**Kick-off: battery-electric tracked load carrier**

Hire fleets and machinery movers want a radio-controlled flatbed on tracks to take machines, stone and glass over building sites and into finished halls. They have no crane there, and wheeled trolleys sink. We plan 120 a year.

**What it must do**
- Carry 3,000 kg on slopes up to 25° and 2,000 kg up to 40°, with the load's centre up to 300 mm off the deck's turning centre.
- Drive at 4.2 km/h on the level, and turn on the spot fully loaded on dry concrete.
- Support long loads at four points that can be set at least 2 m apart lengthwise, each bearing a quarter of the payload.
- Let one person turn the load and lock it straight, across and at 45°, with no step over 30°.
- Stop and hold on any of these slopes when the stop button is hit or the radio signal is lost, with none of our own software in that chain.

**Limits**
- 2,100 mm long and 1,000 mm wide with everything stowed; deck no higher than 800 mm.
- 200 mm clear of the ground under the middle.
- Mean ground pressure below 80 kPa at full load.
- 975 kg with batteries.
- It works in rain and must not mark floors.

**What it must fit**
- Forklift tines up to 125 x 45 mm, from the side.
- The customers' battery lift trolley, 350 mm wide. A flat battery is changed on level ground.
- Site sockets from 110 to 230 V.

**Money and shop**
Direct cost should stay under 16,000 euros. We are a steel cutting and welding shop. Our mill takes nothing wider than 600 mm, and this volume won't pay for press tools.

---

**What the slopes and edges ask**

My weight estimate is 1,100 kg, over the limit, so I size with that figure. Rolling resistance is taken as 0.085 of the weight on the ground.

- 3,000 kg up 25°: 4,100 x 9.81 x (0.423 + 0.077) = 20.1 kN, or about 1,730 N m at each sprocket of 172 mm pitch radius.
- 2,000 kg up 40°: 3,100 x 9.81 x (0.643 + 0.065) = 21.5 kN, or about 1,850 N m each.
- Pivot turn at 0.65 friction: 0.65 x 40.2 kN x 1.23 m / 4 / 0.64 m, plus 1.7 kN of rolling, is 14.3 kN a track, or about 2,450 N m.
- Cresting an edge with the load centred: one pair of rollers carries everything, 20 kN each.

**Design decisions**

1. **Track.** A bought non-marking rubber belt, 250 wide, lies 1,230 mm on the ground. That gives 40.2 kN / (2 x 0.25 x 1.23) = 65 kPa. A 200 mm belt would give 82 and miss the limit.

2. **Raised sprockets.** A sprocket on the ground would have its axis at about 200 mm, and the 198 mm motor flange behind it would hang to about 100 mm. I raise the axis to 358, so the motors fit above a tunnel floor whose underside is at 220.

3. **Motors across the tunnel.** Each side has a 34 N m motor, a 57:1 planetary hub and a spring-applied brake in one line.
   - 34 x 57 x 0.93 = 1,800 N m for 15 minutes; the 48 N m peak gives 2,500.
   - Motor, brake and encoder take 229 mm a side and leave 10 mm between the two.
   - Motors laid lengthwise with bevel boxes of some 150 mm would need about 380 mm. The inverters' plate leaves 328 of the 598 mm bay.

4. **Fixed rollers.** Five a side, 124 mm, turned from C45. Rocking pairs would soften edges but add pivots and cost, so each roller is built for 20 kN.
   - Each has two double-row 4206 bearings, which see 10 kN each against 20.8 kN static.
   - The 30 mm pin bends at 10 kN x 42.5 mm / 2,651 mm³ = 160 MPa. With the load to one side, an edge makes that 17 kN and 270 MPa, too near the yield of C45, so the pin is 42CrMo4.

5. **A tensioner that gives.** A grease cylinder sets the idler. A rigid one would put a caught stone's whole force into belt and bearings, so a hot-coiled spring gives 20 mm. In reverse at peak torque the idler takes 1.82 x 14.5 = 26.5 kN. The preload is 36 mm x 764 N/mm = 27.5 kN, which leaves 1 kN for the slack run's own tension; whether the idler then stays put in reverse is to be tested.

6. **Tunnel chassis.** Walls of 8 mm S355 and a 6 mm folded floor form the spine, with a welded track frame each side. The whole is 890 mm wide, too wide for the mill. The ring seat is therefore faced on the 372 mm tunnel, and each drive plate on its own tube, before the frames join.

7. **Deck turned by hand on a ball ring.** A centre pin with sliding pads would drag with about 0.2 x 29.4 kN x 0.15 m = 880 N m, or 1 kN at the deck's far end. A powered swivel needs a motor, a gear and controls, which work against the cost aim. The bought ring takes 25 kN m; 3,000 kg at 300 mm asks 8.8 on the level.

8. **Sixteen notches.** Eight would give 45° steps, and twelve would miss 45°. Sixteen give 22.5°. On 25° the off-centre load puts 3,000 x 9.81 x 0.423 x 0.3 m / 0.196 m = 19 kN on the 20 mm rod. A block 3 mm from the ring carries it, so the rod bends at 19 kN x 14.5 mm / 785 mm³ = 350 MPa; it is 42CrMo4.

9. **Drawn beams.** A fixed deck with supports 2 m apart would always be over 2 m across when turned. Four 50 x 8 square tubes slide in the side rails instead, pinned every 110 mm. Fully out, the heads are 2,000 mm apart, and each lies 254 mm beyond its rail's mouth: 7.36 kN x 254 / 14,000 mm³ = 134 MPa, or an estimated 227 with the full load across 25°. One hole more would make that 227 x 364 / 254 = 325 of the steel's 355, too near yield. The mouth takes about 12 kN and gets an 8 mm doubler.

10. **Rolling lead battery.** Four 12 V 100 Ah blocks weigh 120 kg. Lithium might save 80 kg, which still leaves the machine over the limit, and costs more, so lead stays. The blocks sit under the deck, out of a hoist's reach, so the pack rolls out of the tunnel on eight track rollers. A stop holds it 250 mm out while the trolley goes under.

**Stopping, power and leads**

- Stop button and radio relay are in series with the feed to the contactor and both brakes. Each brake holds 46 x 57 = 2,620 N m; parking 2,000 kg on 40° asks 1,680.
- The connector on the pack's lid is also the isolator. Its leads pass through grommets in the pedestal. No cable crosses the swivel, and there are no hoses.
- The inverters bear 110 V, because the motors' magnets charge them after a stop at full speed.
- Bought: belts, hubs, motors, brakes, ball ring, bearings, seals, grease cylinders, plungers, electrics and batteries.

**How the main families are made at 120 a year**

- Plates, sheets and boxes: laser-cut and folded, so shapes cost no tools. Cut edges that hands meet are broken.
- Deck tubes, beams and bars: sawn and drilled in jigs.
- Rollers, pins, collars and deck hub: turned.
- Idlers: sand-cast ductile iron from a foundry, then turned; the web and rim would waste much solid bar.
- Axle holes: drilled in line after each track frame is welded.
- Pack guides and track slides: cut from polyethylene.

**Order of assembly and service**

1. Weld the tunnel and face its seat; weld and drill the track frames; join and coat.
2. Fill rollers and idlers with bearings and seals.
3. Push in the drives from outside; add sprockets, tensioners and rollers.
4. Lever on the belts with the idlers drawn back 45 mm, then pump them tight.
5. Fit inverters, tray, leads and hood.
6. Fit the pack's rollers and guides, roll in the pack, add its latches and plug it in.
7. Bolt on ball ring, index ring, hub and the deck with its beams.

A belt is tensioned through a window in the frame. A brake can be serviced only with its drive out.

**Check against the brief**

The changes asked for below aren't in the model yet; limiter, hubs, load pads and pricing hold up its release.

- 3,000 kg on 25°: with the load centred, drive torque met for 15 minutes, 1,730 of 1,800 N m. A load 300 mm to one side may ask up to 14.7 kN x 0.3 / 0.64 x 0.172 m = 1,190 N m more of that track, rolling included, which is over the peak: missed. Stronger 68:1 hubs must give 48 x 68 x 0.93 = 3,040 N m, to be tested; motor speed, inverters and recoil springs must follow. That covers the 2,920 N m on short climbs only, as they give 2,150 for 15 minutes; before a long one the load must be turned, while still on level ground, to lie uphill.
- 2,000 kg on 40°: missed as a 15-minute rating by about 3 percent, until those hubs give 2,150 N m; within peak for short climbs with the load centred. To one side it may ask 1,850 + 13.9 kN x 0.3 / 0.64 x 0.172 m = 2,970 N m, barely under the new hubs' peak; to be tested. It also needs a grip of 0.84 and would slide at the pivot turn's 0.65; to be tested on ground that the lugs bite into. The limiter below must stop it at 25°, which asks 0.47, unless a winch, yet to be sized, holds it by an eye of its own: 3,100 x 9.81 x 0.643 = 19.6 kN is too much for the 1 t shackles.
- Tipping: missed. I estimate that it tips across 25° with the load 300 mm downhill, and across 40° even with a centred load. Straight up 40°, a centred load's centre must stay within about 150 mm of the deck. The machine needs a load chart, and a limiter that reads tilt and the load's weight and moment on the ring must stop it short of tipping; will the buyer accept the gentler slopes this allows?
- Load 300 mm off centre: the ball ring carries it on the level; on slopes the load's height adds tilting moment, to be tested. Placed to one side, it would put about 34 kN on one roller at an edge: missed. The pins bear that, but each bearing would see 17 of its 20.8 kN static, which leaves little for shocks, so edges are crossed with the load centred until the rollers are worked out with stronger bearings. The round rod touches its notch along a line and will bed in; to be tested.
- 4.2 km/h: met on the level with the 57:1 hubs, 65 rpm x 1,080 mm, at 1.7 kN x 1.17 m/s / 0.93 = 2.1 of each motor's 5.3 kW. The 68:1 hubs need 65 x 68 = 4,420 rpm of the motors instead of 3,700; to be tested.
- Loaded pivot turn: 2,450 of 2,500 N m with the load centred, too close on an assumed friction; the new hubs must give the margin, to be tested. With the load 300 mm to one side, the lighter track keeps 20.1 - 13.8 = 6.3 kN on the ground and grips with 4.1 of the 12.6 kN it must give: missed, so the load must first be turned until its centre lies in front of or behind the deck's turning centre.
- Length 1,885 of 2,100 over the door knob, width 890 of 1,000, deck 720 of 800: met.
- Clearance: met, 220 under the tunnel against 200. The fork pockets hang to 168 close beside the tracks.
- Ground pressure: met, 65 of 80 kPa on average.
- Supports: spacing met, 2,000 mm. The heads' tops lie 2 mm below the deck, so a long load would rest on the deck: missed until load pads are added in their M20 holes. The beams see 134 MPa on the level; with the full load across 25° I estimate 227 of the steel's 355, to be tested.
- Turning by hand: effort to be tested; the 22.5° steps meet the brief.
- Stop and hold: none of our own software in the chain, as button and relay cut the feed themselves: met; brake torque met with the load centred; grip on 40° missed at 0.65 friction; a load to one side may ask 1,680 + 1,020 = 2,700 N m, which needs the new hubs; it and stopping downhill to be tested.
- Mass: missed, about 1,100 kg against 975. Would the buyer pay for lithium and 45 kg less steel, plus whatever the new hubs, springs and limiter add, or accept this?
- Tines: met, 172 wide and 48 high at the tightest, for 125 x 45.
- Battery change: the trolley has 390 mm between the tracks; handling to be tested.
- Charging from 110 to 230 V and non-marking belts: met.
- Rain: sealed units and lip seals under the hood; to be tested.
- Cost: not costed; bought parts and shop hours must be priced against the 16,000 euros before release. The hand-turned deck, fixed rollers, lead blocks and tool-free plates serve it.

design.py (build123d, millimetres) builds the pieces and their assembly, and ends with product, the parts list, where each made piece names the folder of its shop programs. Its other words: bodies: what moves as one, the first standing still; joins: how the copies of a body hold; joints: a tree, each at 0 in the pose drawn; stops: copies that meet at the end of a range; couples: gears, screws, belts and cables; springs: their two ends; cables: drawn only; order: each copy with the way it comes from, and how far; show: about six seconds of the product at work; carries: the load of its use; yearly: how many are made in a year; spec: the ratings, loads, sizes and flows of such a product; drives: what moves each axis; tools: tool points with their payload. Part 1 of 4:

FILE: design.py
"""Radio-controlled tracked load carrier, 3000 kg, high-clearance version.

x runs from the sprockets to the idlers, y to the left, z up; the origin is on the floor under the deck's middle.
"""

import math

from build123d import *


SIDES = (-1, 1)  # right, left
EDGE_BREAK = 0.3  # on cut edges that a hand meets; it is drawn only where a countersink makes it

# ---- Track: rubber track 250 x 72 x 57
TRACK_Y, TRACK_W = 320, 250
TRACK_PITCH, TRACK_LINKS = 72, 57
TRACK_T, CARCASS_T, CORD_DEPTH = 50, 32, 21  # from the roller path to the lug tips, the lug roots and the cords
HORN_H, HORN_GAP, HORN_W, HORN_L = 26, 32, 20, 38
DRIVE_HOLE_L, DRIVE_HOLE_W = 42, 30
FIRST_CORE = 32  # from the rear roller

# ---- Wheels
SPROCKET_X, SPROCKET_Z = -722, 358
SPROCKET_TEETH, SPROCKET_T, TOOTH_H, TOOTH_ROOT, TOOTH_TIP = 15, 25, 20, 35, 19
SPROCKET_SEAT_R = SPROCKET_TEETH * TRACK_PITCH / (2 * math.pi) - CORD_DEPTH
SPROCKET_SCREWS, SPROCKET_PCD = 9, 222
IDLER_X, IDLER_Z, IDLER_D = 751, 308, 276
IDLER_RIM_W, IDLER_RIM_D, IDLER_WEB = 28, 248, 14
IDLER_HUB_D, IDLER_HALF = 90, 57
IDLER_HOLES, IDLER_HOLE_D, IDLER_PCD = 7, 42, 192
ROLLER_D, ROLLER_HALF = 124, 86
ROLLER_Z = TRACK_T + ROLLER_D / 2
ROLLER_SPAN, ROLLER_PITCH, ROLLER_FIRST = 1230, 317, -630
ROLLER_XS = [ROLLER_FIRST + k * ROLLER_PITCH for k in range(4)] + [ROLLER_FIRST + ROLLER_SPAN]
WAIST_D, WAIST_HALF, FLANK_HALF = 64, 40, 46  # the horns run through the waist
RECESS_D, RECESS_DEEP = 106, 8
BEARING_D, BEARING_OD, BEARING_W, BEARING_RACE = 30, 62, 20, 40.5  # 4206-2RS, 20.8 kN static against 14.5 in an idler and 10 in a roller
SEAT_D, SEAT_DEEP, WHEEL_BORE = 61.98, 32, 42  # M7 seat for a 4206
CLIP_GROOVE, CLIP_SLOT, CLIP_T = 65, 2.15, 2  # DIN 472 62 x 2
SEAL_D, SEAL_W, SEAL_AT = 40, 7, 24  # lip seal 40 x 62 x 7, from the seat's shoulder
COLLAR_BORE, COLLAR_L, SPACER_D, SPACER_BORE = 30.2, 27.7, 40, 31
WELD_PLAY = 0.3  # a side, between welded plates and what goes in between them
AXLE_D, AXLE_HOLE, AXLE_HEAD_D, AXLE_HEAD_H, AXLE_TAP = 29.98, 30.25, 40, 8, 34  # g6 in the bearings; the frame's holes are drilled in line after welding
AXLE_TIP, AXLE_SHORT = 2, 3  # the tip lifts the spacer, which drops 1 mm in its wheel; the end stays clear of the washer
AXLE_FLATS = 36  # for the spanner that holds it while its bolt is tightened
WASHER_D, WASHER_BORE, WASHER_T = 50, 17, 6

# ---- Track frames
PLATE, PLATE_R = 6, 10  # frames and tunnel, and their inside bend radius
FRAME_HALF, FRAME_TOP, FRAME_BOTTOM = 100, 405, 108
FRAME_IN = FRAME_HALF - PLATE
FRAME_REAR, FRAME_FRONT = -540, 778
LOBE_R, DOUBLER_T, BOSS_D = 47, 8, 76
POCKET_XS, POCKET_Z, POCKET_W, POCKET_H, POCKET_WALL, POCKET_R = (-455, 170), 208, 180, 80, 4, 8
RAMP_T, RAMP_FLAT, RAMP_L = 15, 110, 200  # leads a 125 x 45 fork down under the tunnel, and bears on it
COVER_X, COVER_Z, COVER_W, COVER_H, COVER_T = 184, 362, 132, 64, 3
COVER_SCREWS = [(-53, 20), (53, -20)]
WINDOW_W, WINDOW_H, WINDOW_R = 60, 36, 10  # on the grease valve's axis; it passes a 30 mm socket
SHACKLE_XS, SHACKLE_Y, SHACKLE_Z, LUG_T = (-525, 372), 433, 392, 15
SLIDE_L, SLIDE_T, SLIDE_SCREWS, SLIDE_FOOT = 260, 25, (-80, 80), 20  # carries the top run
SLIDE_HOLE, SLIDE_SINK = 12.5, 19  # the screws tighten on sleeves

# ---- Tensioner
RAIL, RAIL_X, RAIL_L = 16, 620, 300
CHEEK_T, CHEEK_H, FORK_REAR, FORK_T, FORK_H, CHEEK_BORE = 20, 70, 550, 20, 130, 30
CAP_D, CAP_T, CAP_HOLE, CAP_SEAT_D, CAP_SEAT, CAP_TAP = 40, 8, 13.5, 41, 8.5, 32  # the caps draw the cheeks on to the collars
FORK_IN = IDLER_HALF - SEAT_DEEP + BEARING_W + COLLAR_L + WELD_PLAY
# In reverse the idler takes 1.82 x the track's pull: 19.1 kN at rated torque and 26.5 kN at the peak
SPRING_WIRE, SPRING_OD, SPRING_L, SPRING_FREE, SPRING_COILS = 25, 130, 210, 246, 4.5  # 764 N/mm: 27.5 kN preload, 43 kN on the stop
# It is hot-coiled, tempered to 46 HRC and pre-set: 470 MPa fitted and 730 on the stop, of the 830 that EN 13906-1 allows such a spring
SEAT_FLANGE, SEAT_SPIGOT, SEAT_BOSS, SEAT_BOSS_D, RAM_D, RAM_DEEP = 15, 20, 18, 56, 32, 15
RECOIL, STEM_D, SEAT_BORE, NECK_D = 20, 39.8, 40, 30
TENSION_X, TENSION_T = 227, 20
SLACKEN, TAKE_UP = 45, 15  # back to get the track on; forward only as the track wears and lengthens
BARREL_D, BARREL_EARS, VALVE_BACK, VALVE_TILT = 60, 41, 84, 25  # the grease valve looks up at the access cover

# ---- Tunnel and pedestal
TUNNEL_HALF, WALL_T, CLEARANCE = 186, 8, 220
TUNNEL_IN = TUNNEL_HALF - WALL_T
DRAIN_D, BAY_DRAINS, PACK_DRAINS = 10, (-760, -300), (-207, 530)
FLOOR_TOP = CLEARANCE + PLATE
TUNNEL_REAR, TUNNEL_FRONT, TUNNEL_TOP, TUNNEL_CHAMFER, TUNNEL_SILL = -878, 538, 518, 83, 445
BAY_TOP, PEDESTAL_FRONT, PEDESTAL_TOP, STEP_R = 551, 88, 602, 20
WEB_H = PEDESTAL_TOP - TUNNEL_TOP
SWIVEL_X = -65
RING_SEAT_HALF, RING_SEAT_T, FACING = 215, 18, 2  # seats are faced after welding
JIG_HOLE, RING_JIG_HOLES = 9, (400, 240)  # tie rods go through seat, bridge and floor, and hold the welded tunnel on the mill
BULKHEAD_X = SWIVEL_X - RING_SEAT_HALF
BRIDGE_FRONT, BRIDGE_T = 335, 10
BRIDGE_TOP = TUNNEL_TOP + BRIDGE_T
LATCH_X, LATCH_Y, OUT_STOP_X = 280, 120, 200
LATCHES = [(LATCH_X, -LATCH_Y), (LATCH_X, LATCH_Y), (OUT_STOP_X, -LATCH_Y)]  # the pack's two latches and its out-stop

# ---- Track drive
DRIVE_Y, DRIVE_T, DRIVE_R, DRIVE_BORE = 250, 18, 145, 200  # the plate's outer face
DRIVE_TUBE_D, DRIVE_TUBE_WALL = 219, 6
DRIVE_ARM_TOP, DRIVE_ARM_FOOT, DRIVE_JIG_HOLES = 470, 262, [(165, -55), (165, 70)]
HUB_SCREWS, HUB_PCD, HUB_FLANGE, HUB_SPIGOT = 8, 266, 18, 16
DRUM_D, DRUM_FLANGE_D, DRUM_FLANGE_T, DRUM_END, HUB_COVER_D, HUB_COVER_T = 190, 244, 17, 150, 172, 14
DRUM_FACE = TRACK_Y - SPROCKET_T / 2 - DRIVE_Y
HUB_BEARING_ZS, HUB_BEARING_D, HUB_BEARING_OD, HUB_BEARING_W = (44, 68), 110, 150, 20
RING_GEAR_D, RATIO, LAST_STAGE = 156, 57, 6.25
HUB_PLUG_D, HUB_PLUG_HEAD, HUB_PLUG_SUNK, SUN_SPLINE = 24, 27, 4, 13
MOTOR_D, MOTOR_L, MOTOR_FLANGE_T, MOTOR_PCD, MOTOR_PILOT, MOTOR_SHAFT = 164, 162, 14, 182, 110, 25
MOTOR_Y = DRIVE_Y - HUB_SPIGOT
MOTOR_WALL, MOTOR_SHAFT_WAY, SHIELD_T, SHIELD_RIM = 7, 42, 16, 10  # the rear end shield, and the part of it that stands behind the housing
MOTOR_STUDS, MOTOR_STUD_R = (-74, -104, -134), 98
MOTOR_BEARING_OD, MOTOR_BEARING_RACE, MOTOR_BEARING_W = 52, 34, 15  # 6205-2RS
MOTOR_BEARING_ZS = (-MOTOR_FLANGE_T, 1 - MOTOR_L)
KEY_W, KEY_H, KEY_L, KEY_SUNK, KEY_ZS = 8, 7, 20, 4, (20, -MOTOR_L - 13)  # DIN 6885 A on a 25 mm shaft
BRAKE_D, BRAKE_L, BRAKE_PCD, ENCODER_L, ENCODER_SCREWS = 148, 55, 132, 12, [(-36, 0), (36, 0)]

# ---- Slewing ring and lock
RING_Z = PEDESTAL_TOP + RING_SEAT_T
RING_BORE, RING_OD, RING_H, RING_STEP, RING_BALLS = 220, 370, 45, 3, 295
RING_SCREWS, RING_PCD_IN, RING_PCD_OUT = 12, 250, 340
INDEX_OD, INDEX_ID, INDEX_T, INDEX_NOTCHES, NOTCH_DEEP = 414, 304, 20, 16, 20
DECK_HUB_OD, DECK_HUB_ID, DECK_HUB_PILOT, DECK_HUB_SINK = 280, 200, 5, 2
LOCK_Z, LOCK_D, LOCK_TRAVEL, LOCK_THREAD, HANDLE_THREAD = 678, 20, 24, 27, 16
LOCK_TIP, LOCK_SHOULDER = SWIVEL_X - INDEX_OD / 2 + NOTCH_DEEP, -841
HANDLE_X = LOCK_SHOULDER - LOCK_THREAD + HANDLE_THREAD
GUIDE_D, GUIDE_L, GUIDE_X, GUIDE_BORE, GUIDE_CUP_D, GUIDE_CUP = 34, 110, -838, 20.5, 27, 50
BLOCK_L, BLOCK_W, BLOCK_H, LOCK_WAY = 35, 60, 40, 24  # carries the rod to 3 mm from the index ring
LOCK_SPRING_OD, LOCK_SPRING_WIRE, LOCK_SPRING_FREE, LOCK_SPRING_COILS = 26, 2.2, 90, 8
LOCK_SPRING_L = GUIDE_CUP + LOCK_TRAVEL

# ---- Deck
DECK_L, DECK_W, DECK_TOP = 1620, 760, 720
TUBE, TUBE_WALL, TUBE_R, SHEET_T, PAD_T = 60, 4, 6, 4, 4  # 750 kg on a 100 mm foot put 270 MPa in the sheet
TUBE_TOP = DECK_TOP - PAD_T - SHEET_T
TUBE_Z = TUBE_TOP - TUBE / 2
DECK_IN_X, DECK_IN_Y = DECK_L / 2 - TUBE, DECK_W / 2 - TUBE
SIDE_Y, SIDE_HALF = DECK_IN_Y + TUBE / 2, DECK_IN_X - 4
SIDE_HOLE_D, SIDE_HOLE_PITCH, END_HOLES = 26, 167, (-250, -85, 85, 250)
CENTRE_L, CENTRE_T, CENTRE_HOLE, DECK_SINK_D = 490, 20, 44, 27
UNDER, UNDER_WALL, UNDER_R, UNDER_HALF, STIFFENER_Y = 40, 3, 5, 768, 110
UNDER_SLOT_X, UNDER_SLOT_L, UNDER_SLOT_W, UNDER_BOLT_X, UNDER_UP = 595, 100, 14, 165, 6
RIVET_NUT_HOLE, RIVET_NUT_HEAD, RIVET_NUT_RIM, RIVET_NUT_L, RIVET_NUT_THREAD = 11, 16, 1.5, 16.5, 8  # blind rivet nut M8 under each under-rail's bolt
MOUTH_L, MOUTH_W, MOUTH_T = 90, 50, 8  # doubles the rail's floor where a drawn beam levers 12 kN on to it
FIXING_X, FIXING_Y, FIXING_CUT, FIXING_R, FIXING_BLOCK, FIXING_T = 715, 285, 48, 7, 70, 16
PLUG_WELD_D, PLUG_WELD_IN = 9, 100  # holes in the deck's sheets, so far from the stiffeners' ends
RIB_PITCH, GROOVE_W, GROOVE_DEEP = 32, 10, 2
BEAM, BEAM_L, BEAM_TRAVEL, BEAM_STEP, BEAM_STOP_X, BEAM_PIN_X, BEAM_SLOT = 50, 620, 220, 110, 585, 620, 13  # slot and holes outlast the beam's 2 mm of play
BEAM_WALL, BEAM_R, BEAM_SLOT_DEEP = 8, 12, 6  # the slot is blind, so the section stays closed
STOP_BOSS_D, STOP_BOSS_L = 20, 10  # let into the rail's wall, flush inside
HEAD_H, HEAD_R, LOOP_T, LOOP_OUT = 58, 3, 8, 62
PLUNGER_THREAD, PLUNGER_TRAVEL, PLUNGER_PIN, PLUNGER_BOSS_D = 26, 8, 10, 28

# ---- Hood; sizes inside the sheet
THIN = 2
HOOD_HALF, HOOD_TOP, HOOD_CHAMFER, HOOD_BOTTOM = TUNNEL_HALF + 1, 586, 33, 440
HOOD_REAR, HOOD_SLOPE, HOOD_CORNER, HOOD_FRONT = -923, 55, 43, BULKHEAD_X - 3
PANEL_Z, LAMP_SCREWS = 497, (-44, 44)
DOOR_Y, DOOR_W, DOOR_H, DOOR_T, DOOR_SCREWS = 62, 142, 92, 3, (-61, 61)
NICHE_Y, NICHE_W, NICHE_H, NICHE_DEEP = -75, 108, 92, 30  # the stop button stands 7 mm out of it, for a flat palm, and the key stays inside
STOP_AT, KEY_AT, PANEL_HOLE = (16, 0), (-34, 0), 22.3
HOOD_CUTBACK, HOOD_NOTCH = 67, 2.5  # the front corners clear the walls' shoulders and inner faces
HOOD_SEAL_T, HOOD_SEAL_FOOT, HOOD_LIP, HOOD_SQUEEZE = 2, 12, 12, 0.4  # free, the lips stand 5 mm higher than the hood bends them
AERIAL_AT, AERIAL_D, AERIAL_H, AERIAL_STUD, AERIAL_HOLE = (-660, -105), 50, 15, 14, 12.5  # the deck swings over it

# ---- Electrics
BAR, BAR_XS, POST_Y, POST_L = 16, (-800, -300), 130, 100
MID_POST_X, MID_POST_Y = -541, 143
TRAY_TOP = HOOD_TOP - POST_L
TRAY_REAR, TRAY_FRONT, TRAY_HALF, TRAY_LIP = -815, -288, 170, 18
HEAT_X, HEAT_L, HEAT_W, HEAT_T, HEAT_SCREWS = -455, 270, 340, 10, (244, 300)
INVERTER_Y, INVERTER_SCREWS, INVERTER_TOP = 85, (184, 134), 86
PLUS_STUD, MINUS_STUD, SIGNAL_SOCKET, PHASE_STUDS = 75, 35, -15, [(-70, 35), (-70, 0), (-70, -35)]
GROMMET_HOLE, BULKHEAD_WAY, WEB_WAY = 40, 545, 560
TRAY_WAYS = [(HEAT_X + PLUS_STUD, -INVERTER_Y), (HEAT_X + MINUS_STUD, INVERTER_Y), (-585, 30)]  # plus, minus, signals
EAR_T, STUD_R, STUD_H, CONTACTOR_STUD, FUSE_STUD = 4, 7, 12, 20, 15
UNITS = {  # on the tray: place, case, and the distance between its two screws
    "Radio receiver": ((-715, -85), (110, 76, 40), 126),
    "DC converter": ((-530, 98), (110, 70, 35), 126),
    "Tilt sensor": ((-480, 35), (44, 36, 22), 60),
    "Horn": ((-585, -115), (50, 50, 34), 66),
    "Main contactor": ((-520, -45), (64, 70, 52), 80),
    "Control fuse": ((-380, -25), (54, 24, 26), 70)}
CHARGER = ((625, 0), (130, 230, 70), 146)
BOARD_AT, BOARD_L, BOARD_W, BOARD_T, BOARD_R, BOSS_H = (-715, 45), 170, 110, 1.6, 3, 9
BOARD_SCREWS = [(x, y) for x in (-80, -9, 80) for y in (-50, 50)]
BOARD_Z = TRAY_TOP + BOSS_H
BOARD_PLUGS = {"stop": (-60, -44), "radio": (-30, -44), "drives": (32, -44), "signals": (14, 44), "supply": (48, 44)}  # middle of each header; no two have as many pins
BOX_L, BOX_W, BOX_H, BOX_WALL, BOX_R, BOX_LID, BOX_SCREWS, BOX_EARS = 200, 140, 72, 3, 7, 8, (186, 126), 156
ENTRY_HOLE, ENTRY_Z, ENTRY_PITCH = 32, 50, 10
BOX_ENTRIES = {"down": (1, TRAY_WAYS[2][1] - BOARD_AT[1]), "fore": (1, 30), "aft": (-1, 0)}  # the box's end, and y from its middle

# ---- Battery pack; the case's sizes inside the sheet
CASE_T, CASE_HALF = 3, 170
# The tunnel's rollers, rails, flares
PACK_ROLLER_D, PACK_ROLLER_W, PACK_ROLLER_STUD, PACK_ROLLER_Z = 19, 11, 8, 240.5  # the 166 kg pack rolls on them with about 40 N
STUD_L, STUD_SHANK = 20, 10  # KR 19: the stud's length, and its plain part
STUD_WASHER_D, STUD_WASHER_BORE, STUD_WASHER_T = 21, 8.4, 4  # DIN 7349 M8; it covers the plain shank that stands out of the wall
PACK_ROLLER_XS = [-180 + k * 230 for k in range(4)]
PACK_RAIL_T, PACK_RAIL_W, PACK_RAIL_L, PACK_RAIL_LIP, PACK_RAIL_HEEL, LIP_FLARE, LIP_FLARE_L = 20, 40, 200, 3.5, 6, 2.5, 25
PACK_RAIL_XS = [(a + b) / 2 for a, b in zip(PACK_ROLLER_XS, PACK_ROLLER_XS[1:])]
PACK_RAIL_SCREWS, PACK_RAIL_SCREW_Y, RAIL_SINK_D = (-70, 70), 153, 15.4
FLARE_L, FLARE_W, FLARE_T, FLARE_ANGLE, FLARE_Y, FLARE_Z = 55, 60, 12, 20, 174.5, 300  # they gather a pack that is offered 18 mm aside
HOLD_REAR, HOLD_W, HOLD_T, HOLD_RAMP = -250, 12, 8, 30  # 2 mm over the lid
BUFFER_D, BUFFER_H, BUFFER_Y, BUFFER_Z = 30, 15, 120, 380
CASE_FLOOR = PACK_ROLLER_Z + PACK_ROLLER_D / 2 + CASE_T
PACK_REAR, PACK_STEP = BULKHEAD_X + PLATE + BUFFER_H, 543
TAIL_L, TAIL_H = 36, 10  # the case's tail climbs on to the first rollers
LID_Z, NOSE_LID_Z, LID_HALF, LID_SKIRT = 506, 576, CASE_HALF + CASE_T + 0.5, 482
NOSE = [(730, CASE_FLOOR), (875, 400), (875, 514), (831, 549)]
NOSE_BROW = (797, NOSE_LID_Z)
GRIP_Z, GRIP_W, GRIP_H, GRIP_DEEP, GRAB_D, GRAB_WALL = 457, 150, 84, 60, 20, 2
INLET_D, INLET_HOLE, INLET_FLANGE, INLET_OUT, INLET_BEHIND = 27, 27.3, 3, 15, 24
BATTERY_L, BATTERY_W, BATTERY_H, BATTERY_FIRST, BATTERY_POLE = 330, 171, 215, -100, 125  # 12 V 100 Ah block
BATTERY_XS = [BATTERY_FIRST + k * BATTERY_W for k in range(4)]
BATTERY_TOP, BATTERY_MID, POLE_H = CASE_FLOOR + BATTERY_H, sum(BATTERY_XS) / 4, 10
PACK_FUSE_XS, PACK_FUSE_T, PACK_FUSE_H = (35, 70), 3, 20
LINER_L, LINER_H, LINER_T, END_PAD_L, END_PAD_T, CLAMP_PAD_T, FOAM_R = 660, 120, 8, 300, 10, 6, 3  # foam, drawn at its free thickness
END_GAP, CLAMP_Z = 7, BATTERY_TOP + 4  # the foam is squeezed by a third, and takes up the blocks' scatter
PARTITION_XS = (BATTERY_XS[0] - BATTERY_W / 2 - END_GAP - CASE_T, BATTERY_XS[-1] + BATTERY_W / 2 + END_GAP)
VENT_AT, VENT_L, VENT_W, VENT_PITCH, VENTS = (635, 335), 130, 8, 16, 10  # cool the charger and let the gas out
TAB_L, TAB_W, TAB_T = 30, 25, 8
TAB_Y = CASE_HALF - TAB_W / 2
LID_SCREW_XS, NOSE_SCREW_X = (-235, 520), 700
KNOB_AT, KNOB_HOLE = (568, 556), 17  # the knob's boss pegs the lid's skirt and tightens on the case
CLAMP_XS, CLAMP_W, CLAMP_H = (PARTITION_XS[0] - TAB_W / 2, PARTITION_XS[1] + CASE_T + TAB_W / 2), 40, 25
PLUG_X, SOCKET_X, CONNECTOR_H, CONNECTOR_SCREWS, CONNECTOR_POLE = 315, 440, 33, (-26, 26), 12
CONNECTOR_Z, PLUG_PULL = BRIDGE_TOP + 4, 50  # the plug hangs in the socket, clear of the bridge
BRACKET_L, BRACKET_HALF, LID_WAY_Z = 110, 90, 542
CATCH_L, CATCH_W, CATCH_T, CATCH_RAMP, CATCH_HOLE = 70, 40, 8, 30, 12
PACK_STOP_L, PACK_OUT = 40, 250  # at the out-stop the pack's weight is still 60 mm behind the last rollers

CAP_HEADS = {6: (10, 5), 8: (13, 6), 12: (18, 10)}  # head, key
BUTTON_HEADS = {3: (5.7, 1.65, 2), 4: (7.6, 2.2, 2.5), 5: (9.5, 2.75, 3), 6: (10.5, 3.3, 4)}  # head, height, key
CLINCH_NUTS = {4: (7.9, 5.4, 2), 5: (8.7, 6.4, 2), 6: (11, 8.7, 4)}  # body, hole, height
HEX_HEADS = {8: (13, 5.3), 10: (16, 6.4), 16: (24, 10)}  # across flats, height
PITCHES = {3: 0.5, 4: 0.7, 5: 0.8, 6: 1, 8: 1.25, 10: 1.5, 12: 1.75, 16: 2, 20: 2.5}
STANDING, HANGING = (Align.CENTER, Align.CENTER, Align.MIN), (Align.CENTER, Align.CENTER, Align.MAX)


# ================================================================ Shared features

def polar(radius, angle):
    return radius * math.cos(math.radians(angle)), radius * math.sin(math.radians(angle))


def circle_of(diameter, number, start=0):
    return [polar(diameter / 2, start + 360 * k / number) for k in range(number)]


def corners(length, width):
    return [(i * length / 2, j * width / 2) for i in SIDES for j in SIDES]


def outline(points, plane=Plane.XY):
    with BuildSketch(plane) as sketch:
        with BuildLine():
            Polyline(*points, close=True)
        make_face()
    return sketch.sketch


def turned(points):
    """Adds the solid that a profile of (radius, z) gives about z."""
    revolve(outline(points, Plane.XZ), axis=Axis.Z)


def drilled(diameter, places):
    """Cuts holes right through along z."""
    with Locations(*places):
        Cylinder(diameter / 2, 2000, mode=Mode.SUBTRACT)


def box_tube(width, height, wall, radius, length):
    """Adds a hollow section that lies along x about the origin."""
    with BuildSketch(Plane.YZ) as section:
        RectangleRounded(width, height, radius)
        RectangleRounded(width - 2 * wall, height - 2 * wall, radius - wall, mode=Mode.SUBTRACT)
    extrude(section.sketch, amount=length / 2, both=True)


def sleeve(outer, inner, length):
    with BuildPart() as part:
        Cylinder(outer / 2, length, align=STANDING)
        drilled(inner, [(0, 0)])
    return part.part


def folded(thickness, radius, *panels, seam=0.3):
    """Adds a sheet that is folded from one blank. Each panel is given by its corners on the inside of the folds,
    and is bent from the first earlier panel with which it shares an edge; other shared edges stay open as seams."""
    panels = [[Vector(p) for p in panel] for panel in panels]
    middle = sum((p for panel in panels for p in panel), Vector()) / sum(map(len, panels))
    normals = [Face(Wire.make_polygon(panel)).normal_at() for panel in panels]
    normals = [n if n.dot(panel[0] - middle) > 0 else -n for n, panel in zip(normals, panels)]
    flats, folds = list(panels), []

    def set_back(k, a, b, distance):
        inward = normals[k].cross(b - a).normalized()
        inward *= math.copysign(1, sum(inward.dot(p - a) for p in panels[k]))
        kept = []
        for p, q in zip(flats[k], flats[k][1:] + flats[k][:1]):
            u, v = inward.dot(p - a) - distance, inward.dot(q - a) - distance
            kept += [p] * (u > -1e-7) + ([p + (q - p) * (u / (u - v))] if min(u, v) < -1e-7 and max(u, v) > 1e-7 else [])
        flats[k] = kept
        return a + inward * distance

    for k, panel in enumerate(panels):
        shared = [(j, ends) for j in range(k) if len(ends := [p for p in panel if p in panels[j]]) == 2]
        for turn, (j, (a, b)) in enumerate(shared):
            angle = normals[j].get_angle(normals[k])
            distance = seam if turn else radius * math.tan(math.radians(angle / 2))
            starts = set_back(j, a, b, distance), set_back(k, a, b, distance)
            if not turn:
                folds.append((j, k, a, b, angle, starts))
    for flat, normal in zip(flats, normals):
        extrude(Face(Wire.make_polygon(flat)), amount=thickness, dir=normal)
    for j, k, a, b, angle, starts in folds:
        along = (b - a).normalized()
        spans = [[along.dot(p - start) for p in flats[i] if (p - start).cross(along).length < 1e-5] for i, start in zip((j, k), starts)]
        relief = [0.5 * (sum(end in panel for panel in panels) > 2) for end in (a, b)]
        p, q = starts[0] + along * (max(map(min, spans)) + relief[0]), starts[0] + along * (min(map(max, spans)) - relief[1])
        edge = Face(Wire.make_polygon([p, q, q + normals[j] * thickness, p + normals[j] * thickness]))
        add(Solid.revolve(edge, angle, Axis(p - normals[j] * radius, normals[j].cross(normals[k]))))


def strip(profile, half):
    """Panels of a strip that follows a profile of (x, z) and is 2 x half wide."""
    return [[(a[0], -half, a[1]), (b[0], -half, b[1]), (b[0], half, b[1]), (a[0], half, a[1])] for a, b in zip(profile, profile[1:])]


def pan(width, height, depth):
    """Panels of an open box that stands on z = 0."""
    floor = [(-width / 2, -height / 2), (width / 2, -height / 2), (width / 2, height / 2), (-width / 2, height / 2)]
    return [[(*p, 0) for p in floor]] + [[(*a, 0), (*b, 0), (*b, depth), (*a, depth)] for a, b in zip(floor, floor[1:] + floor[:1])]


# ================================================================ Track and wheels

CORD_LINE = [(ROLLER_XS[0], ROLLER_Z, ROLLER_D / 2 + CORD_DEPTH), (ROLLER_XS[-1], ROLLER_Z, ROLLER_D / 2 + CORD_DEPTH),
             (IDLER_X, IDLER_Z, IDLER_D / 2 + CORD_DEPTH), (SPROCKET_X, SPROCKET_Z, SPROCKET_SEAT_R + CORD_DEPTH)]


def track_line(depth):
    """The track's loop in (x, z), that far outside the roller path, from under the rear roller forwards."""
    wheels = [(Vector(x, z), r - CORD_DEPTH + depth) for x, z, r in CORD_LINE]
    pairs = list(zip(wheels, wheels[1:] + wheels[:1]))
    normals = [Vector(polar(1, math.degrees(math.atan2((b - a).Y, (b - a).X) - math.asin((s - r) / (b - a).length)) - 90)) for (a, r), (b, s) in pairs]
    edges = []
    for ((a, r), (b, s)), n, m in zip(pairs, normals, normals[1:] + normals[:1]):
        edges += [Edge.make_line(a + n * r, b + n * s), Edge.make_three_point_arc(b + n * s, b + (n + m).normalized() * s, b + m * s)]
    return edges


def track_places(shift=0):
    """A frame on the roller path at each steel core, or shift pitches further: x along the track, y across, z into the loop."""
    edges = track_line(CORD_DEPTH)
    length, places = sum(e.length for e in edges), []
    for k in range(TRACK_LINKS):
        run = (FIRST_CORE + (k + shift) * length / TRACK_LINKS) % length
        for edge in edges:
            if run <= edge.length:
                break
            run -= edge.length
        p, t = edge.position_at(run / edge.length), edge.tangent_at(run / edge.length)
        inward = Vector(-t.Y, 0, t.X)
        places.append(Plane(Vector(p.X, 0, p.Y) + inward * CORD_DEPTH, x_dir=(t.X, 0, t.Y), z_dir=inward).location)
    return places


def make_track():
    # The forged cores, their horns and the two cord bands are drawn as one with the rubber round them
    def lug(s, lean, z):
        """A stepped tread bar at height z, drawn in all round by lean."""
        a, root, edge = 29 - lean, DRIVE_HOLE_W / 2 + 2 + lean, TRACK_W / 2 - 1 - lean
        return outline([(s * x, s * y) for x, y in ((-a, root), (a, root), (a, 60), (a + 14, 78), (a + 14, edge), (14 - a, edge), (14 - a, 78), (-a, 60))], Plane.XY.offset(z))

    horn = [(-HORN_L / 2, -6), (HORN_L / 2, -6), (HORN_L / 4, HORN_H - 4), (HORN_L / 8, HORN_H), (-HORN_L / 8, HORN_H), (-HORN_L / 4, HORN_H - 4)]
    with BuildPart() as lugs:
        for s in SIDES:
            loft([lug(s, 0, 12 - CARCASS_T), lug(s, 11, -TRACK_T - 1)], ruled=True)
    with BuildPart() as horns:
        extrude(outline(horn, Plane.XZ), amount=HORN_GAP / 2 + HORN_W, both=True)
        flanks = [[(s * HORN_GAP / 2, -6), (s * (HORN_GAP / 2 + HORN_W), -6), (s * (HORN_GAP / 2 + HORN_W - 6), HORN_H + 1), (s * (HORN_GAP / 2 + 3), HORN_H + 1)] for s in SIDES]
        extrude([outline(flank, Plane.YZ).face() for flank in flanks], amount=HORN_L, both=True, mode=Mode.INTERSECT)
    half = [(ROLLER_HALF + 1, 0), (TRACK_W / 2, -8), (TRACK_W / 2, -CARCASS_T)]  # the carcass thins towards its edges
    section = outline(half + [(-y, z) for y, z in reversed(half)], Plane.YZ.offset(ROLLER_XS[0])).moved(Pos(0, 0, TRACK_T))
    with BuildPart() as track:
        sweep(section, path=Plane.XZ * Wire(track_line(0)), is_frenet=False)
        with Locations(*track_places()):
            add(lugs.part)
            add(horns.part)
        extrude(Plane.XZ * Face(Wire(track_line(TRACK_T))), amount=TRACK_W, both=True, mode=Mode.INTERSECT)
        with Locations(*track_places(0.5)):
            Box(DRIVE_HOLE_L, DRIVE_HOLE_W, 2 * CARCASS_T + 6, mode=Mode.SUBTRACT)
    return track.part


def make_sprocket():
    root, tip = SPROCKET_SEAT_R - 2, SPROCKET_SEAT_R + TOOTH_H
    with BuildPart() as sprocket:
        with BuildSketch() as flat:
            Circle(SPROCKET_SEAT_R)
            with PolarLocations(0, SPROCKET_TEETH):
                Polygon((root, -TOOTH_ROOT / 2), (tip, -TOOTH_TIP / 2), (tip, TOOTH_TIP / 2), (root, TOOTH_ROOT / 2), align=None)
            fillet(flat.vertices().filter_by(lambda v: Vector(v).length > tip - 1), 7)
            fillet(flat.vertices().filter_by(lambda v: Vector(v).length < root + 3), 3)
        extrude(amount=SPROCKET_T)
        drilled(DRUM_D, [(0, 0)])  # H8 on the hub's drum
        drilled(13.5, circle_of(SPROCKET_PCD, SPROCKET_SCREWS))
    return sprocket.part


def wheel_bore(half):
    """Half profile of a wheel's bore from its middle to its face: shoulder, bearing seat, circlip groove, seal seat and lead-in."""
    shoulder, r = half - SEAT_DEEP, SEAT_D / 2
    groove = shoulder + BEARING_W
    return [(WHEEL_BORE / 2, shoulder), (r, shoulder), (r, groove), (CLIP_GROOVE / 2, groove), (CLIP_GROOVE / 2, groove + CLIP_SLOT), (r, groove + CLIP_SLOT), (r, half - 1), (r + 0.5, half)]


def both_halves(profile):
    return profile + [(r, -z) for r, z in reversed(profile)]


ROLLER_HUB = ROLLER_HALF - RECESS_DEEP


def make_roller():
    r = ROLLER_D / 2
    with BuildPart() as roller:
        turned(both_halves(wheel_bore(ROLLER_HUB) + [(RECESS_D / 2, ROLLER_HUB), (RECESS_D / 2 + 2, ROLLER_HALF), (r - 2, ROLLER_HALF), (r, ROLLER_HALF - 2),
                                                     (r, FLANK_HALF), (r - 6, WAIST_HALF), (WAIST_D / 2, WAIST_HALF)]))
    return roller.part


def idler_outside(stock=0):
    """Half profile of the idler from its hub's face to its tread, with machining stock on the faces that are turned."""
    hub, web, rim = IDLER_HUB_D / 2, IDLER_WEB / 2, IDLER_RIM_D / 2
    return [(hub, IDLER_HALF + stock), (hub + 2, web + 6), (hub + 8, web), (rim - 5, web), (rim, web + 4), (rim + 0.5, IDLER_RIM_W / 2 + stock)]


def make_idler():
    with BuildPart() as idler:
        turned(both_halves(wheel_bore(IDLER_HALF) + idler_outside() + [(IDLER_D / 2 - 3, IDLER_RIM_W / 2), (IDLER_D / 2, IDLER_RIM_W / 2 - 3)]))
        drilled(IDLER_HOLE_D, circle_of(IDLER_PCD, IDLER_HOLES))
    return idler.part


AXLE_L, IDLER_AXLE_L = 2 * FRAME_HALF + DOUBLER_T - AXLE_SHORT, 2 * (FORK_IN + CHEEK_T - CAP_SEAT) - AXLE_SHORT


def make_roller_axle():
    r = AXLE_D / 2
    with BuildPart() as axle:
        turned([(0, -AXLE_HEAD_H), (AXLE_HEAD_D / 2 - 1, -AXLE_HEAD_H), (AXLE_HEAD_D / 2, 1 - AXLE_HEAD_H), (AXLE_HEAD_D / 2, 0), (r, 0), (r, AXLE_L - AXLE_TIP), (r - AXLE_TIP, AXLE_L), (0, AXLE_L)])
        with Locations((0, 0, AXLE_L)):
            CounterSinkHole(16 / 2, 17 / 2, AXLE_TAP + 8, 90)  # M16
        with Locations(*[(0, s * (AXLE_FLATS + AXLE_HEAD_H) / 2) for s in SIDES]):
            Box(AXLE_HEAD_D, AXLE_HEAD_H, AXLE_HEAD_H, align=HANGING, mode=Mode.SUBTRACT)
    return axle.part


def make_axle_washer():
    """Bridges the axle's end, so that the bolt draws the frame on to the collars."""
    with BuildPart() as washer:
        add(sleeve(WASHER_D, WASHER_BORE, WASHER_T))
        chamfer(washer.edges().group_by(Axis.Z)[-1].sort_by(SortBy.RADIUS)[-1], 1.5)
    return washer.part


def make_idler_axle():
    """Its ends stay clear of the caps, whose screws clamp cheeks, collars, inner rings and spacer."""
    with BuildPart() as axle:
        Cylinder(AXLE_D / 2, IDLER_AXLE_L)
        chamfer(axle.edges().filter_by(GeomType.CIRCLE), AXLE_TIP)
        with Locations(*[Location((0, 0, s * IDLER_AXLE_L / 2), (90 - 90 * s, 0, 0)) for s in SIDES]):
            CounterSinkHole(12 / 2, 13 / 2, CAP_TAP + 8, 90)  # M12
    return axle.part


def make_axle_cap():
    with BuildPart() as cap:
        Cylinder(CAP_D / 2, CAP_T, align=STANDING)
        with Locations((0, 0, CAP_T)):
            CounterSinkHole(CAP_HOLE / 2, DECK_SINK_D / 2, counter_sink_angle=90)  # ISO 10642 M12
    return cap.part


def make_roller_spacer():
    return sleeve(SPACER_D, SPACER_BORE, 2 * (ROLLER_HUB - SEAT_DEEP))


def make_idler_spacer():
    return sleeve(SPACER_D, SPACER_BORE, 2 * (IDLER_HALF - SEAT_DEEP))


def make_seal_collar():
    """A hard, ground land, led in under the lips at one end and between the frame's plates at the other."""
    r = SEAL_D / 2
    with BuildPart() as collar:
        turned([(COLLAR_BORE / 2, 0), (r - 1, 0), (r, 2.5), (r, COLLAR_L - 1), (r - 1, COLLAR_L), (COLLAR_BORE / 2, COLLAR_L)])
    return collar.part


def race(bore, split, width, ball):
    """A bearing's inner ring, with its balls drawn as one ridge."""
    with BuildPart() as ring:
        turned([(bore / 2, 0), (split / 2, 0), (split / 2, width / 2 - ball), (split / 2 + ball, width / 2), (split / 2, width / 2 + ball), (split / 2, width), (bore / 2, width)])
    return ring.part


def outer_race(outer, split, width, ball):
    r = split / 2 + 0.05
    with BuildPart() as ring:
        turned([(r, 0), (outer / 2 - 1, 0), (outer / 2, 1), (outer / 2, width - 1), (outer / 2 - 1, width), (r, width), (r, width / 2 + ball), (r + ball, width / 2), (r, width / 2 - ball)])
    return ring.part


def make_bearing_inner_ring():
    return race(BEARING_D, BEARING_RACE, BEARING_W, 5)


def make_bearing_outer_ring():
    return outer_race(BEARING_OD, BEARING_RACE, BEARING_W, 5)


def make_circlip():
    r = CLIP_GROOVE / 2
    with BuildPart() as clip:
        with BuildSketch():
            Circle(r)
            with Locations((0, -1)):
                Circle(r - 4.5, mode=Mode.SUBTRACT)
            with Locations((0, 4.5 - r)):
                Rectangle(19, 5.5)  # lugs for the pliers
            Rectangle(8, 2 * r, align=(Align.CENTER, Align.MAX), mode=Mode.SUBTRACT)
        extrude(amount=CLIP_T)
        drilled(2.5, [(s * 6.6, 4.7 - r) for s in SIDES])
    return clip.part


def make_lip_seal():
    """Grease is packed behind the main lip and between it and the dust lip."""
    r, rim = SEAL_D / 2, BEARING_OD / 2
    with BuildPart() as seal:
        turned([(rim, 0), (rim, SEAL_W), (r, SEAL_W), (r, 6.4), (r + 1.5, 5), (r, 2), (r + 1.6, 0.4), (r + 2.6, 1), (r + 2.6, 5), (rim - 3, 5), (rim - 3, 0)])
    return seal.part


# ================================================================ Track frames; flat plates are drawn in the machine's x and z

HEEL = [(ROLLER_FIRST, FRAME_BOTTOM), (ROLLER_FIRST - 45, FRAME_BOTTOM), (ROLLER_FIRST - 50, 146)]
TOE = [(ROLLER_XS[-1] + 45, FRAME_BOTTOM), (ROLLER_XS[-1] + 46, 160), (ROLLER_XS[-1] + 62, 192), (ROLLER_XS[-1] + 84, 204)]


def frame_side(top):
    """The side of a track frame, with a lobe at each roller and openings for the axles and the fork pockets."""
    with BuildSketch() as side:
        Polygon((FRAME_REAR, top), (FRAME_REAR, 330), (-585, 229), *reversed(HEEL), *TOE, (FRAME_FRONT, 246), (FRAME_FRONT, top), align=None)
        with Locations(*[(x, ROLLER_Z) for x in ROLLER_XS]):
            Circle(LOBE_R)
        fillet(side.vertices().filter_by(lambda v: abs(v.Y - FRAME_BOTTOM) < 0.01 and ROLLER_XS[0] < v.X < ROLLER_XS[-1]), 25)
        with Locations(*[(x, ROLLER_Z) for x in ROLLER_XS]):
            Circle(AXLE_HOLE / 2, mode=Mode.SUBTRACT)
        with Locations(*[(x, POCKET_Z - WELD_PLAY) for x in POCKET_XS]):  # the tube bears on the opening's top
            RectangleRounded(POCKET_W + 2 * WELD_PLAY, POCKET_H + 2 * WELD_PLAY, POCKET_R, mode=Mode.SUBTRACT)
    return side.sketch


def make_inner_plate():
    with BuildPart() as plate:
        extrude(frame_side(FRAME_TOP - PLATE), amount=PLATE, dir=(0, 0, 1))
    return plate.part


def make_left_outer_plate():
    """Its origin lies under the track's centre line. The top flange reaches across to the tunnel."""
    under, reach, rear = FRAME_TOP - PLATE, TUNNEL_HALF - TRACK_Y, ROLLER_FIRST - 60
    with BuildPart() as plate:
        folded(PLATE, PLATE_R, [(rear, FRAME_IN, 0), (FRAME_FRONT, FRAME_IN, 0), (FRAME_FRONT, FRAME_IN, under), (rear, FRAME_IN, under)],
               [(rear, FRAME_IN, under), (FRAME_FRONT, FRAME_IN, under), (FRAME_FRONT, -FRAME_HALF - 8, under), (TUNNEL_FRONT + 27, -FRAME_HALF - 8, under), (TUNNEL_FRONT, reach, under), (rear, reach, under)])
        extrude(Plane.XZ * frame_side(FRAME_TOP + 1), amount=TRACK_W, both=True, mode=Mode.INTERSECT)
        with BuildSketch(Plane.XY.offset(under)):
            with Locations((FRAME_FRONT, 0)):
                RectangleRounded(400, 2 * IDLER_RIM_W, 12)  # the idler's rim rises through the top
            with Locations(*[(x, 0) for x in SLIDE_SCREWS]):
                Circle(6 / 2)  # M6
        extrude(amount=PLATE, mode=Mode.SUBTRACT)
        with BuildSketch(Plane.XZ.offset(-FRAME_HALF)):
            with Locations((TENSION_X + TENSION_T - VALVE_BACK, IDLER_Z + (FRAME_HALF - PLATE / 2) * math.tan(math.radians(VALVE_TILT)))):
                RectangleRounded(WINDOW_W, WINDOW_H, WINDOW_R)
            with Locations(*[(COVER_X + x, COVER_Z + z) for x, z in COVER_SCREWS]):
                Circle(6 / 2)  # M6
        extrude(amount=PLATE, mode=Mode.SUBTRACT)
    return plate.part


def make_right_outer_plate():
    with BuildPart() as plate:
        add(mirror(make_left_outer_plate(), about=Plane.XZ, mode=Mode.PRIVATE))
    return plate.part


def frame_diaphragm():
    """The inside of a track frame above the fork pockets; x points outwards."""
    top, foot, corner = FRAME_TOP - PLATE, POCKET_Z + POCKET_H / 2 + 8, PLATE_R + 2
    return outline([(-FRAME_IN, foot), (FRAME_IN, foot), (FRAME_IN, top - corner), (FRAME_IN - corner, top), (-FRAME_IN, top)])


def make_end_plate():
    with BuildPart() as plate:
        extrude(frame_diaphragm(), amount=PLATE)
    return plate.part


def make_tension_plate():
    with BuildPart() as plate:
        extrude(frame_diaphragm(), amount=TENSION_T)
        with BuildSketch(Plane.XY.shift_origin((0, IDLER_Z, 0))):
            Circle(BARREL_D / 2 + 0.25)
            RectangleRounded(60, 20, 4, rotation=VALVE_TILT, align=(Align.MIN, Align.CENTER))  # lets the valve through
        extrude(amount=TENSION_T, mode=Mode.SUBTRACT)
        drilled(8, [(x, IDLER_Z + z) for x, z in circle_of(2 * BARREL_EARS, 2, VALVE_TILT + 90)])  # M8
    return plate.part


def doubler(points, x):
    with BuildPart() as plate:
        with BuildSketch():
            add(points)
            with Locations((x, ROLLER_Z)):
                Circle(LOBE_R)
        extrude(amount=DOUBLER_T, dir=(0, 0, 1))
        drilled(AXLE_HOLE, [(x, ROLLER_Z)])
    return plate.part


def make_rear_doubler():
    edge, top = POCKET_XS[0] - POCKET_W / 2, POCKET_Z + POCKET_H / 2
    return doubler(outline([*reversed(HEEL), (edge - 30, FRAME_BOTTOM + 8), (edge, FRAME_BOTTOM + 24), (edge, top), (edge - 18, top)]), ROLLER_XS[0])


def make_front_doubler():
    x = ROLLER_XS[-1]
    with BuildSketch() as flat:
        with BuildLine():
            Polyline((x - 100, FRAME_BOTTOM + 8), (x, FRAME_BOTTOM + 8), *TOE)
            brow = RadiusArc(TOE[-1], (x, 216), -260)
            RadiusArc(brow @ 1, (x - 100, FRAME_BOTTOM + 8), -100)
        make_face()
    return doubler(flat.sketch, x)


def make_axle_boss():
    return sleeve(BOSS_D, AXLE_HOLE, DOUBLER_T)


POCKET_L = TRACK_Y + FRAME_HALF + DOUBLER_T - TUNNEL_HALF


def make_fork_pocket():
    with BuildPart() as tube:
        box_tube(POCKET_W, POCKET_H, POCKET_WALL, POCKET_R, POCKET_L)
    return tube.part


def make_pocket_ramp():
    """A rib under the middle of a pocket's roof, level with the tunnel's underside; x is the machine's y."""
    roof = POCKET_Z + POCKET_H / 2 - POCKET_WALL
    with BuildPart() as ramp:
        extrude(outline([(TUNNEL_HALF, CLEARANCE), (TUNNEL_HALF + RAMP_FLAT, CLEARANCE), (TUNNEL_HALF + RAMP_L, roof - 2), (TUNNEL_HALF + RAMP_L, roof), (TUNNEL_HALF, roof)]), amount=RAMP_T)
    return ramp.part


def make_guide_rail():
    with BuildPart() as rail:
        Box(RAIL_L, RAIL, RAIL)
    return rail.part


def make_shackle_lug():
    """It straddles the frame's top bend; x is the machine's y."""
    face, bend = TRACK_Y + FRAME_HALF, PLATE + PLATE_R
    with BuildPart() as lug:
        with BuildSketch():
            with BuildLine():
                eye = CenterArc((SHACKLE_Y, SHACKLE_Z), 12, -40, 110)
                Polyline(eye @ 1, (face, FRAME_TOP + 6), (face - bend, FRAME_TOP + 6), (face - bend, FRAME_TOP))
                RadiusArc((face - bend, FRAME_TOP), (face, FRAME_TOP - bend), bend)
                Polyline((face, FRAME_TOP - bend), (face, SHACKLE_Z - 32), (face + 3, SHACKLE_Z - 32), eye @ 0)
            make_face()
        extrude(amount=LUG_T, dir=(0, 0, 1))
        drilled(12.5, [(SHACKLE_Y, SHACKLE_Z)])
    return lug.part


def make_access_cover():
    with BuildPart() as cover:
        with BuildSketch():
            RectangleRounded(COVER_W, COVER_H, 18)
        extrude(amount=COVER_T)
        drilled(6.6, COVER_SCREWS)
    return cover.part

def make_track_slide():
    """Stands on the frame between the horns, 1 mm under the top run."""
    a, b = (track_line(-1)[4] @ k for k in (0, 1))
    height = lambda x: a.Y + (b.Y - a.Y) * (x - a.X) / (b.X - a.X) - FRAME_TOP
    half = SLIDE_L / 2
    with BuildPart() as slide:
        extrude(outline([(-half, 0), (half, 0), (half, height(half) - 12), (half - 35, height(half - 35)), (35 - half, height(35 - half)), (-half, height(-half) - 12)]), amount=SLIDE_T)
        with Locations(*[Location((x, 0, SLIDE_T / 2), (-90, 0, 0)) for x in SLIDE_SCREWS]):
            Cylinder(SLIDE_HOLE / 2, SLIDE_FOOT, align=STANDING, mode=Mode.SUBTRACT)
            with Locations((0, 0, SLIDE_FOOT)):
                Cylinder(SLIDE_SINK / 2, 100, align=STANDING, mode=Mode.SUBTRACT)
    return slide.part


def make_shackle_bow():
    """Hangs from its pin, which lies along x."""
    jaw, bow, drop = 20, 24, 47
    with BuildPart() as shackle:
        with BuildLine(Plane.XZ) as path:
            loop = CenterArc((0, -drop), bow, 150, 240)
            for end, s in ((0, -1), (1, 1)):
                neck = JernArc(loop @ end, (loop % end) * s, 12, -30 * s)
                Line(neck @ 1, ((neck @ 1).X, -7.5))
        wire = path.wire()
        sweep(Plane(wire @ 0, z_dir=wire % 0) * Face(Wire.make_circle(5)), path=wire)
        with Locations(*[Location((s * jaw, 0, 0), (0, 90, 0)) for s in SIDES]):
            Cylinder(11.5, 12)
        with Locations(Location((0, 0, 0), (0, 90, 0))):
            Cylinder(12 / 2, 80, mode=Mode.SUBTRACT)
    return shackle.part


def make_shackle_pin():
    with BuildPart() as pin:
        Cylinder(12 / 2, 52, align=HANGING)
        Cylinder(10, 4, align=STANDING)
        with BuildSketch(Plane.XZ):
            with Locations((0, 10)):
                Circle(8)
                Circle(2.5, mode=Mode.SUBTRACT)
        extrude(amount=2.5, both=True)
    return pin.part


# ================================================================ Tensioner

def make_fork_cheek():
    """The axle's bore is its origin."""
    rear, front = FORK_REAR - IDLER_X, FRAME_FRONT - IDLER_X
    with BuildPart() as cheek:
        with BuildSketch() as flat:
            with Locations(((rear + front) / 2, 0)):
                Rectangle(front - rear, CHEEK_H)
            chamfer(flat.vertices().group_by(Axis.X)[0], 3)
            chamfer(flat.vertices().group_by(Axis.X)[-1], 12)
        extrude(amount=CHEEK_T)
        drilled(CHEEK_BORE, [(0, 0)])
        with Locations((0, 0, CHEEK_T)):
            Cylinder(CAP_SEAT_D / 2, CAP_SEAT, align=HANGING, mode=Mode.SUBTRACT)
    return cheek.part


def make_fork_plate():
    with BuildPart() as plate:
        with BuildSketch() as flat:
            Rectangle(2 * FORK_IN, FORK_H)
            chamfer(flat.vertices(), (FORK_H - CHEEK_H) / 2 + 4)
        extrude(amount=FORK_T)
        drilled(NECK_D + 1, [(0, 0)])
    return plate.part


SEAT_SPIGOT_D, STEM_L, ROD_L = SPRING_OD - 2 * SPRING_WIRE - 2, SPRING_L - RECOIL, SPRING_L + FORK_T


def make_spring_seat():
    """The spring bears on z = 0."""
    r, bore = SEAT_SPIGOT_D / 2, SEAT_BORE / 2
    with BuildPart() as seat:
        turned([(bore, -SEAT_FLANGE), (SPRING_OD / 2, -SEAT_FLANGE), (SPRING_OD / 2, 0), (r, 0), (r, SEAT_SPIGOT - 2), (r - 2, SEAT_SPIGOT), (bore, SEAT_SPIGOT)])
    return seat.part


def make_spring_rod():
    """The ram enters its boss. The fork slides on its neck, between the stem's shoulder and a washer that is bolted tight on its end."""
    r, back = STEM_D / 2, -SEAT_FLANGE - SEAT_BOSS
    with BuildPart() as rod:
        turned([(0, back + RAM_DEEP), (RAM_D / 2 + 0.05, back + RAM_DEEP), (RAM_D / 2 + 0.05, back + 1), (RAM_D / 2 + 1.05, back), (SEAT_BOSS_D / 2, back), (SEAT_BOSS_D / 2, -SEAT_FLANGE),
                (r, -SEAT_FLANGE), (r, STEM_L), (NECK_D / 2, STEM_L), (NECK_D / 2, ROD_L - 1), (NECK_D / 2 - 1, ROD_L), (0, ROD_L)])
        with Locations((0, 0, ROD_L)):
            CounterSinkHole(16 / 2, 17 / 2, AXLE_TAP + 8, 90)  # M16
        with Locations(Location((0, 0, back + RAM_DEEP / 2), (0, 90, 0))):
            Cylinder(6 / 2, SEAT_BOSS_D, align=STANDING, mode=Mode.SUBTRACT)  # M6
    return rod.part


def make_recoil_spring():
    return sleeve(SPRING_OD, SPRING_OD - 2 * SPRING_WIRE, SPRING_L)


RAM_TIP = FORK_REAR - SPRING_L - SEAT_FLANGE - SEAT_BOSS + RAM_DEEP - TENSION_X - TENSION_T  # from the tension plate's face


def make_tension_barrel():
    """Its flange bears on z = 0; the grease valve points along x."""
    with BuildPart() as barrel:
        with BuildSketch():
            Circle(BARREL_D / 2 + 6)
            SlotCenterToCenter(2 * BARREL_EARS, 20, rotation=90)
        extrude(amount=12)
        Cylinder(BARREL_D / 2, 96, align=HANGING)
        with Locations(Location((BARREL_D / 2 - 3, 0, -VALVE_BACK), (0, 90, 0))):
            Cylinder(8, 18, align=STANDING)
            Cylinder(3.2, 28, align=STANDING)
        with Locations((0, 0, -10)):
            Cylinder(45.1 / 2, SLACKEN + TAKE_UP + 20, align=HANGING, mode=Mode.SUBTRACT)
            Cylinder(RAM_D / 2 + 0.05, 30, align=STANDING, mode=Mode.SUBTRACT)
        drilled(9, [(0, s * BARREL_EARS) for s in SIDES])
    return barrel.part


def make_tension_ram():
    with BuildPart() as ram:
        turned([(0, -30 - TAKE_UP), (45 / 2, -30 - TAKE_UP), (45 / 2, -10 - TAKE_UP), (RAM_D / 2, -10 - TAKE_UP), (RAM_D / 2, RAM_TIP - 1), (RAM_D / 2 - 1, RAM_TIP), (0, RAM_TIP)])
    return ram.part


# ================================================================ Tunnel and pedestal

def make_side_wall():
    """With the full load across 25 degrees, or with one front roller up on a stone, it sees 140 MPa at the pedestal's foot."""
    with BuildPart() as wall:
        with BuildSketch() as flat:
            Polygon((TUNNEL_REAR + TUNNEL_CHAMFER, CLEARANCE), (TUNNEL_FRONT, CLEARANCE), (TUNNEL_FRONT, TUNNEL_TOP), (PEDESTAL_FRONT, TUNNEL_TOP), (PEDESTAL_FRONT, PEDESTAL_TOP),
                    (BULKHEAD_X - 10, PEDESTAL_TOP), (BULKHEAD_X - 55, BAY_TOP), (TUNNEL_REAR, BAY_TOP), (TUNNEL_REAR, CLEARANCE + TUNNEL_CHAMFER), align=None)
            fillet(flat.vertices().sort_by_distance((PEDESTAL_FRONT, TUNNEL_TOP, 0))[0], STEP_R)
        extrude(amount=WALL_T)
        drilled(DRIVE_BORE + 2, [(SPROCKET_X, SPROCKET_Z)])
        drilled(PACK_ROLLER_STUD, [(x, PACK_ROLLER_Z) for x in PACK_ROLLER_XS])
    return wall.part


TIE_PLACES = [(SWIVEL_X + x, y) for x, y in corners(*RING_JIG_HOLES)]
HEAT_PLACES = [(HEAT_X + x, y) for x, y in corners(*HEAT_SCREWS)]
PACK_RAIL_PLACES = [(rail + x, s * PACK_RAIL_SCREW_Y) for s in SIDES for rail in PACK_RAIL_XS for x in PACK_RAIL_SCREWS]


def make_floor():
    rear, knee = TUNNEL_REAR + PLATE, TUNNEL_CHAMFER - 3
    with BuildPart() as floor:
        folded(PLATE, PLATE_R, *strip([(TUNNEL_FRONT, FLOOR_TOP), (rear + knee, FLOOR_TOP), (rear, FLOOR_TOP + knee), (rear, TUNNEL_SILL)], TUNNEL_IN))
        drilled(6, HEAT_PLACES + PACK_RAIL_PLACES)  # M6
        drilled(DRAIN_D, [(x, s * POST_Y) for x in BAY_DRAINS for s in SIDES] + TIE_PLACES)
    return floor.part


def make_bulkhead():
    with BuildPart() as plate:
        with Locations((0, (FLOOR_TOP + PEDESTAL_TOP) / 2)):
            Box(2 * TUNNEL_IN, PEDESTAL_TOP - FLOOR_TOP, PLATE, align=STANDING)
        drilled(GROMMET_HOLE, [(0, BULKHEAD_WAY)])
        drilled(8, [(s * BUFFER_Y, BUFFER_Z) for s in SIDES])  # M8
    return plate.part


def make_pedestal_web():
    with BuildPart() as web:
        Box(2 * TUNNEL_IN, WEB_H, PLATE, align=STANDING)
        drilled(GROMMET_HOLE, [(0, WEB_WAY - PEDESTAL_TOP + WEB_H / 2)])  # holds the main leads clear of the sliding pack
    return web.part


RING_PLACES_OUT, RING_PLACES_IN = circle_of(RING_PCD_OUT, RING_SCREWS, 15), circle_of(RING_PCD_IN, RING_SCREWS)


def make_ring_seat():
    with BuildPart() as seat:
        with BuildSketch() as flat:
            Rectangle(2 * RING_SEAT_HALF, 2 * TUNNEL_HALF)
            chamfer(flat.vertices(), 25)  # the deck's under-rails sweep past
        extrude(amount=RING_SEAT_T + FACING)
        with Locations((0, 0, RING_SEAT_T)):
            Box(RING_OD + 1, 2 * TUNNEL_HALF, FACING, align=STANDING, mode=Mode.SUBTRACT)
        drilled(RING_BORE, [(0, 0)])
        drilled(12, RING_PLACES_OUT)  # M12
        drilled(JIG_HOLE, corners(*RING_JIG_HOLES))
    return seat.part


def make_latch_bridge():
    """Closes the tunnel's top from the pedestal's web forwards, so that it twists as a box."""
    half = [(PEDESTAL_FRONT, TUNNEL_IN), (PEDESTAL_FRONT + STEP_R, TUNNEL_IN), (PEDESTAL_FRONT + STEP_R, TUNNEL_HALF), (BRIDGE_FRONT, TUNNEL_HALF)]
    with BuildPart() as bridge:
        extrude(outline([(x, -y) for x, y in half] + half[::-1]), amount=BRIDGE_T)
        drilled(16, LATCHES)  # M16 x 1.5
        drilled(DRAIN_D, TIE_PLACES[2:])
    return bridge.part


def make_hold_down():
    """Keeps the pack's tail down; its front end is at x = 0 and leads the lid in."""
    rear, ramp = HOLD_REAR - TUNNEL_FRONT, HOLD_T / math.tan(math.radians(HOLD_RAMP))
    with BuildPart() as bar:
        extrude(outline([(rear, 0), (rear, -HOLD_T), (-ramp, -HOLD_T), (0, 0)], Plane.XZ), amount=HOLD_W / 2, both=True)
    return bar.part


def make_mouth_flare():
    """Its mitred end is welded to a wall's front edge; the case slides along y = 0."""
    with BuildPart() as flare:
        extrude(outline([(0, 0), (FLARE_L, 0), (FLARE_L, FLARE_T), (FLARE_T * math.tan(math.radians(FLARE_ANGLE)), FLARE_T)]), amount=FLARE_W / 2, both=True)
    return flare.part


def make_tray_bar():
    with BuildPart() as bar:
        Box(BAR, 2 * TUNNEL_IN, BAR, align=HANGING)
        drilled(6, [(0, s * POST_Y) for s in SIDES])  # M6
    return bar.part
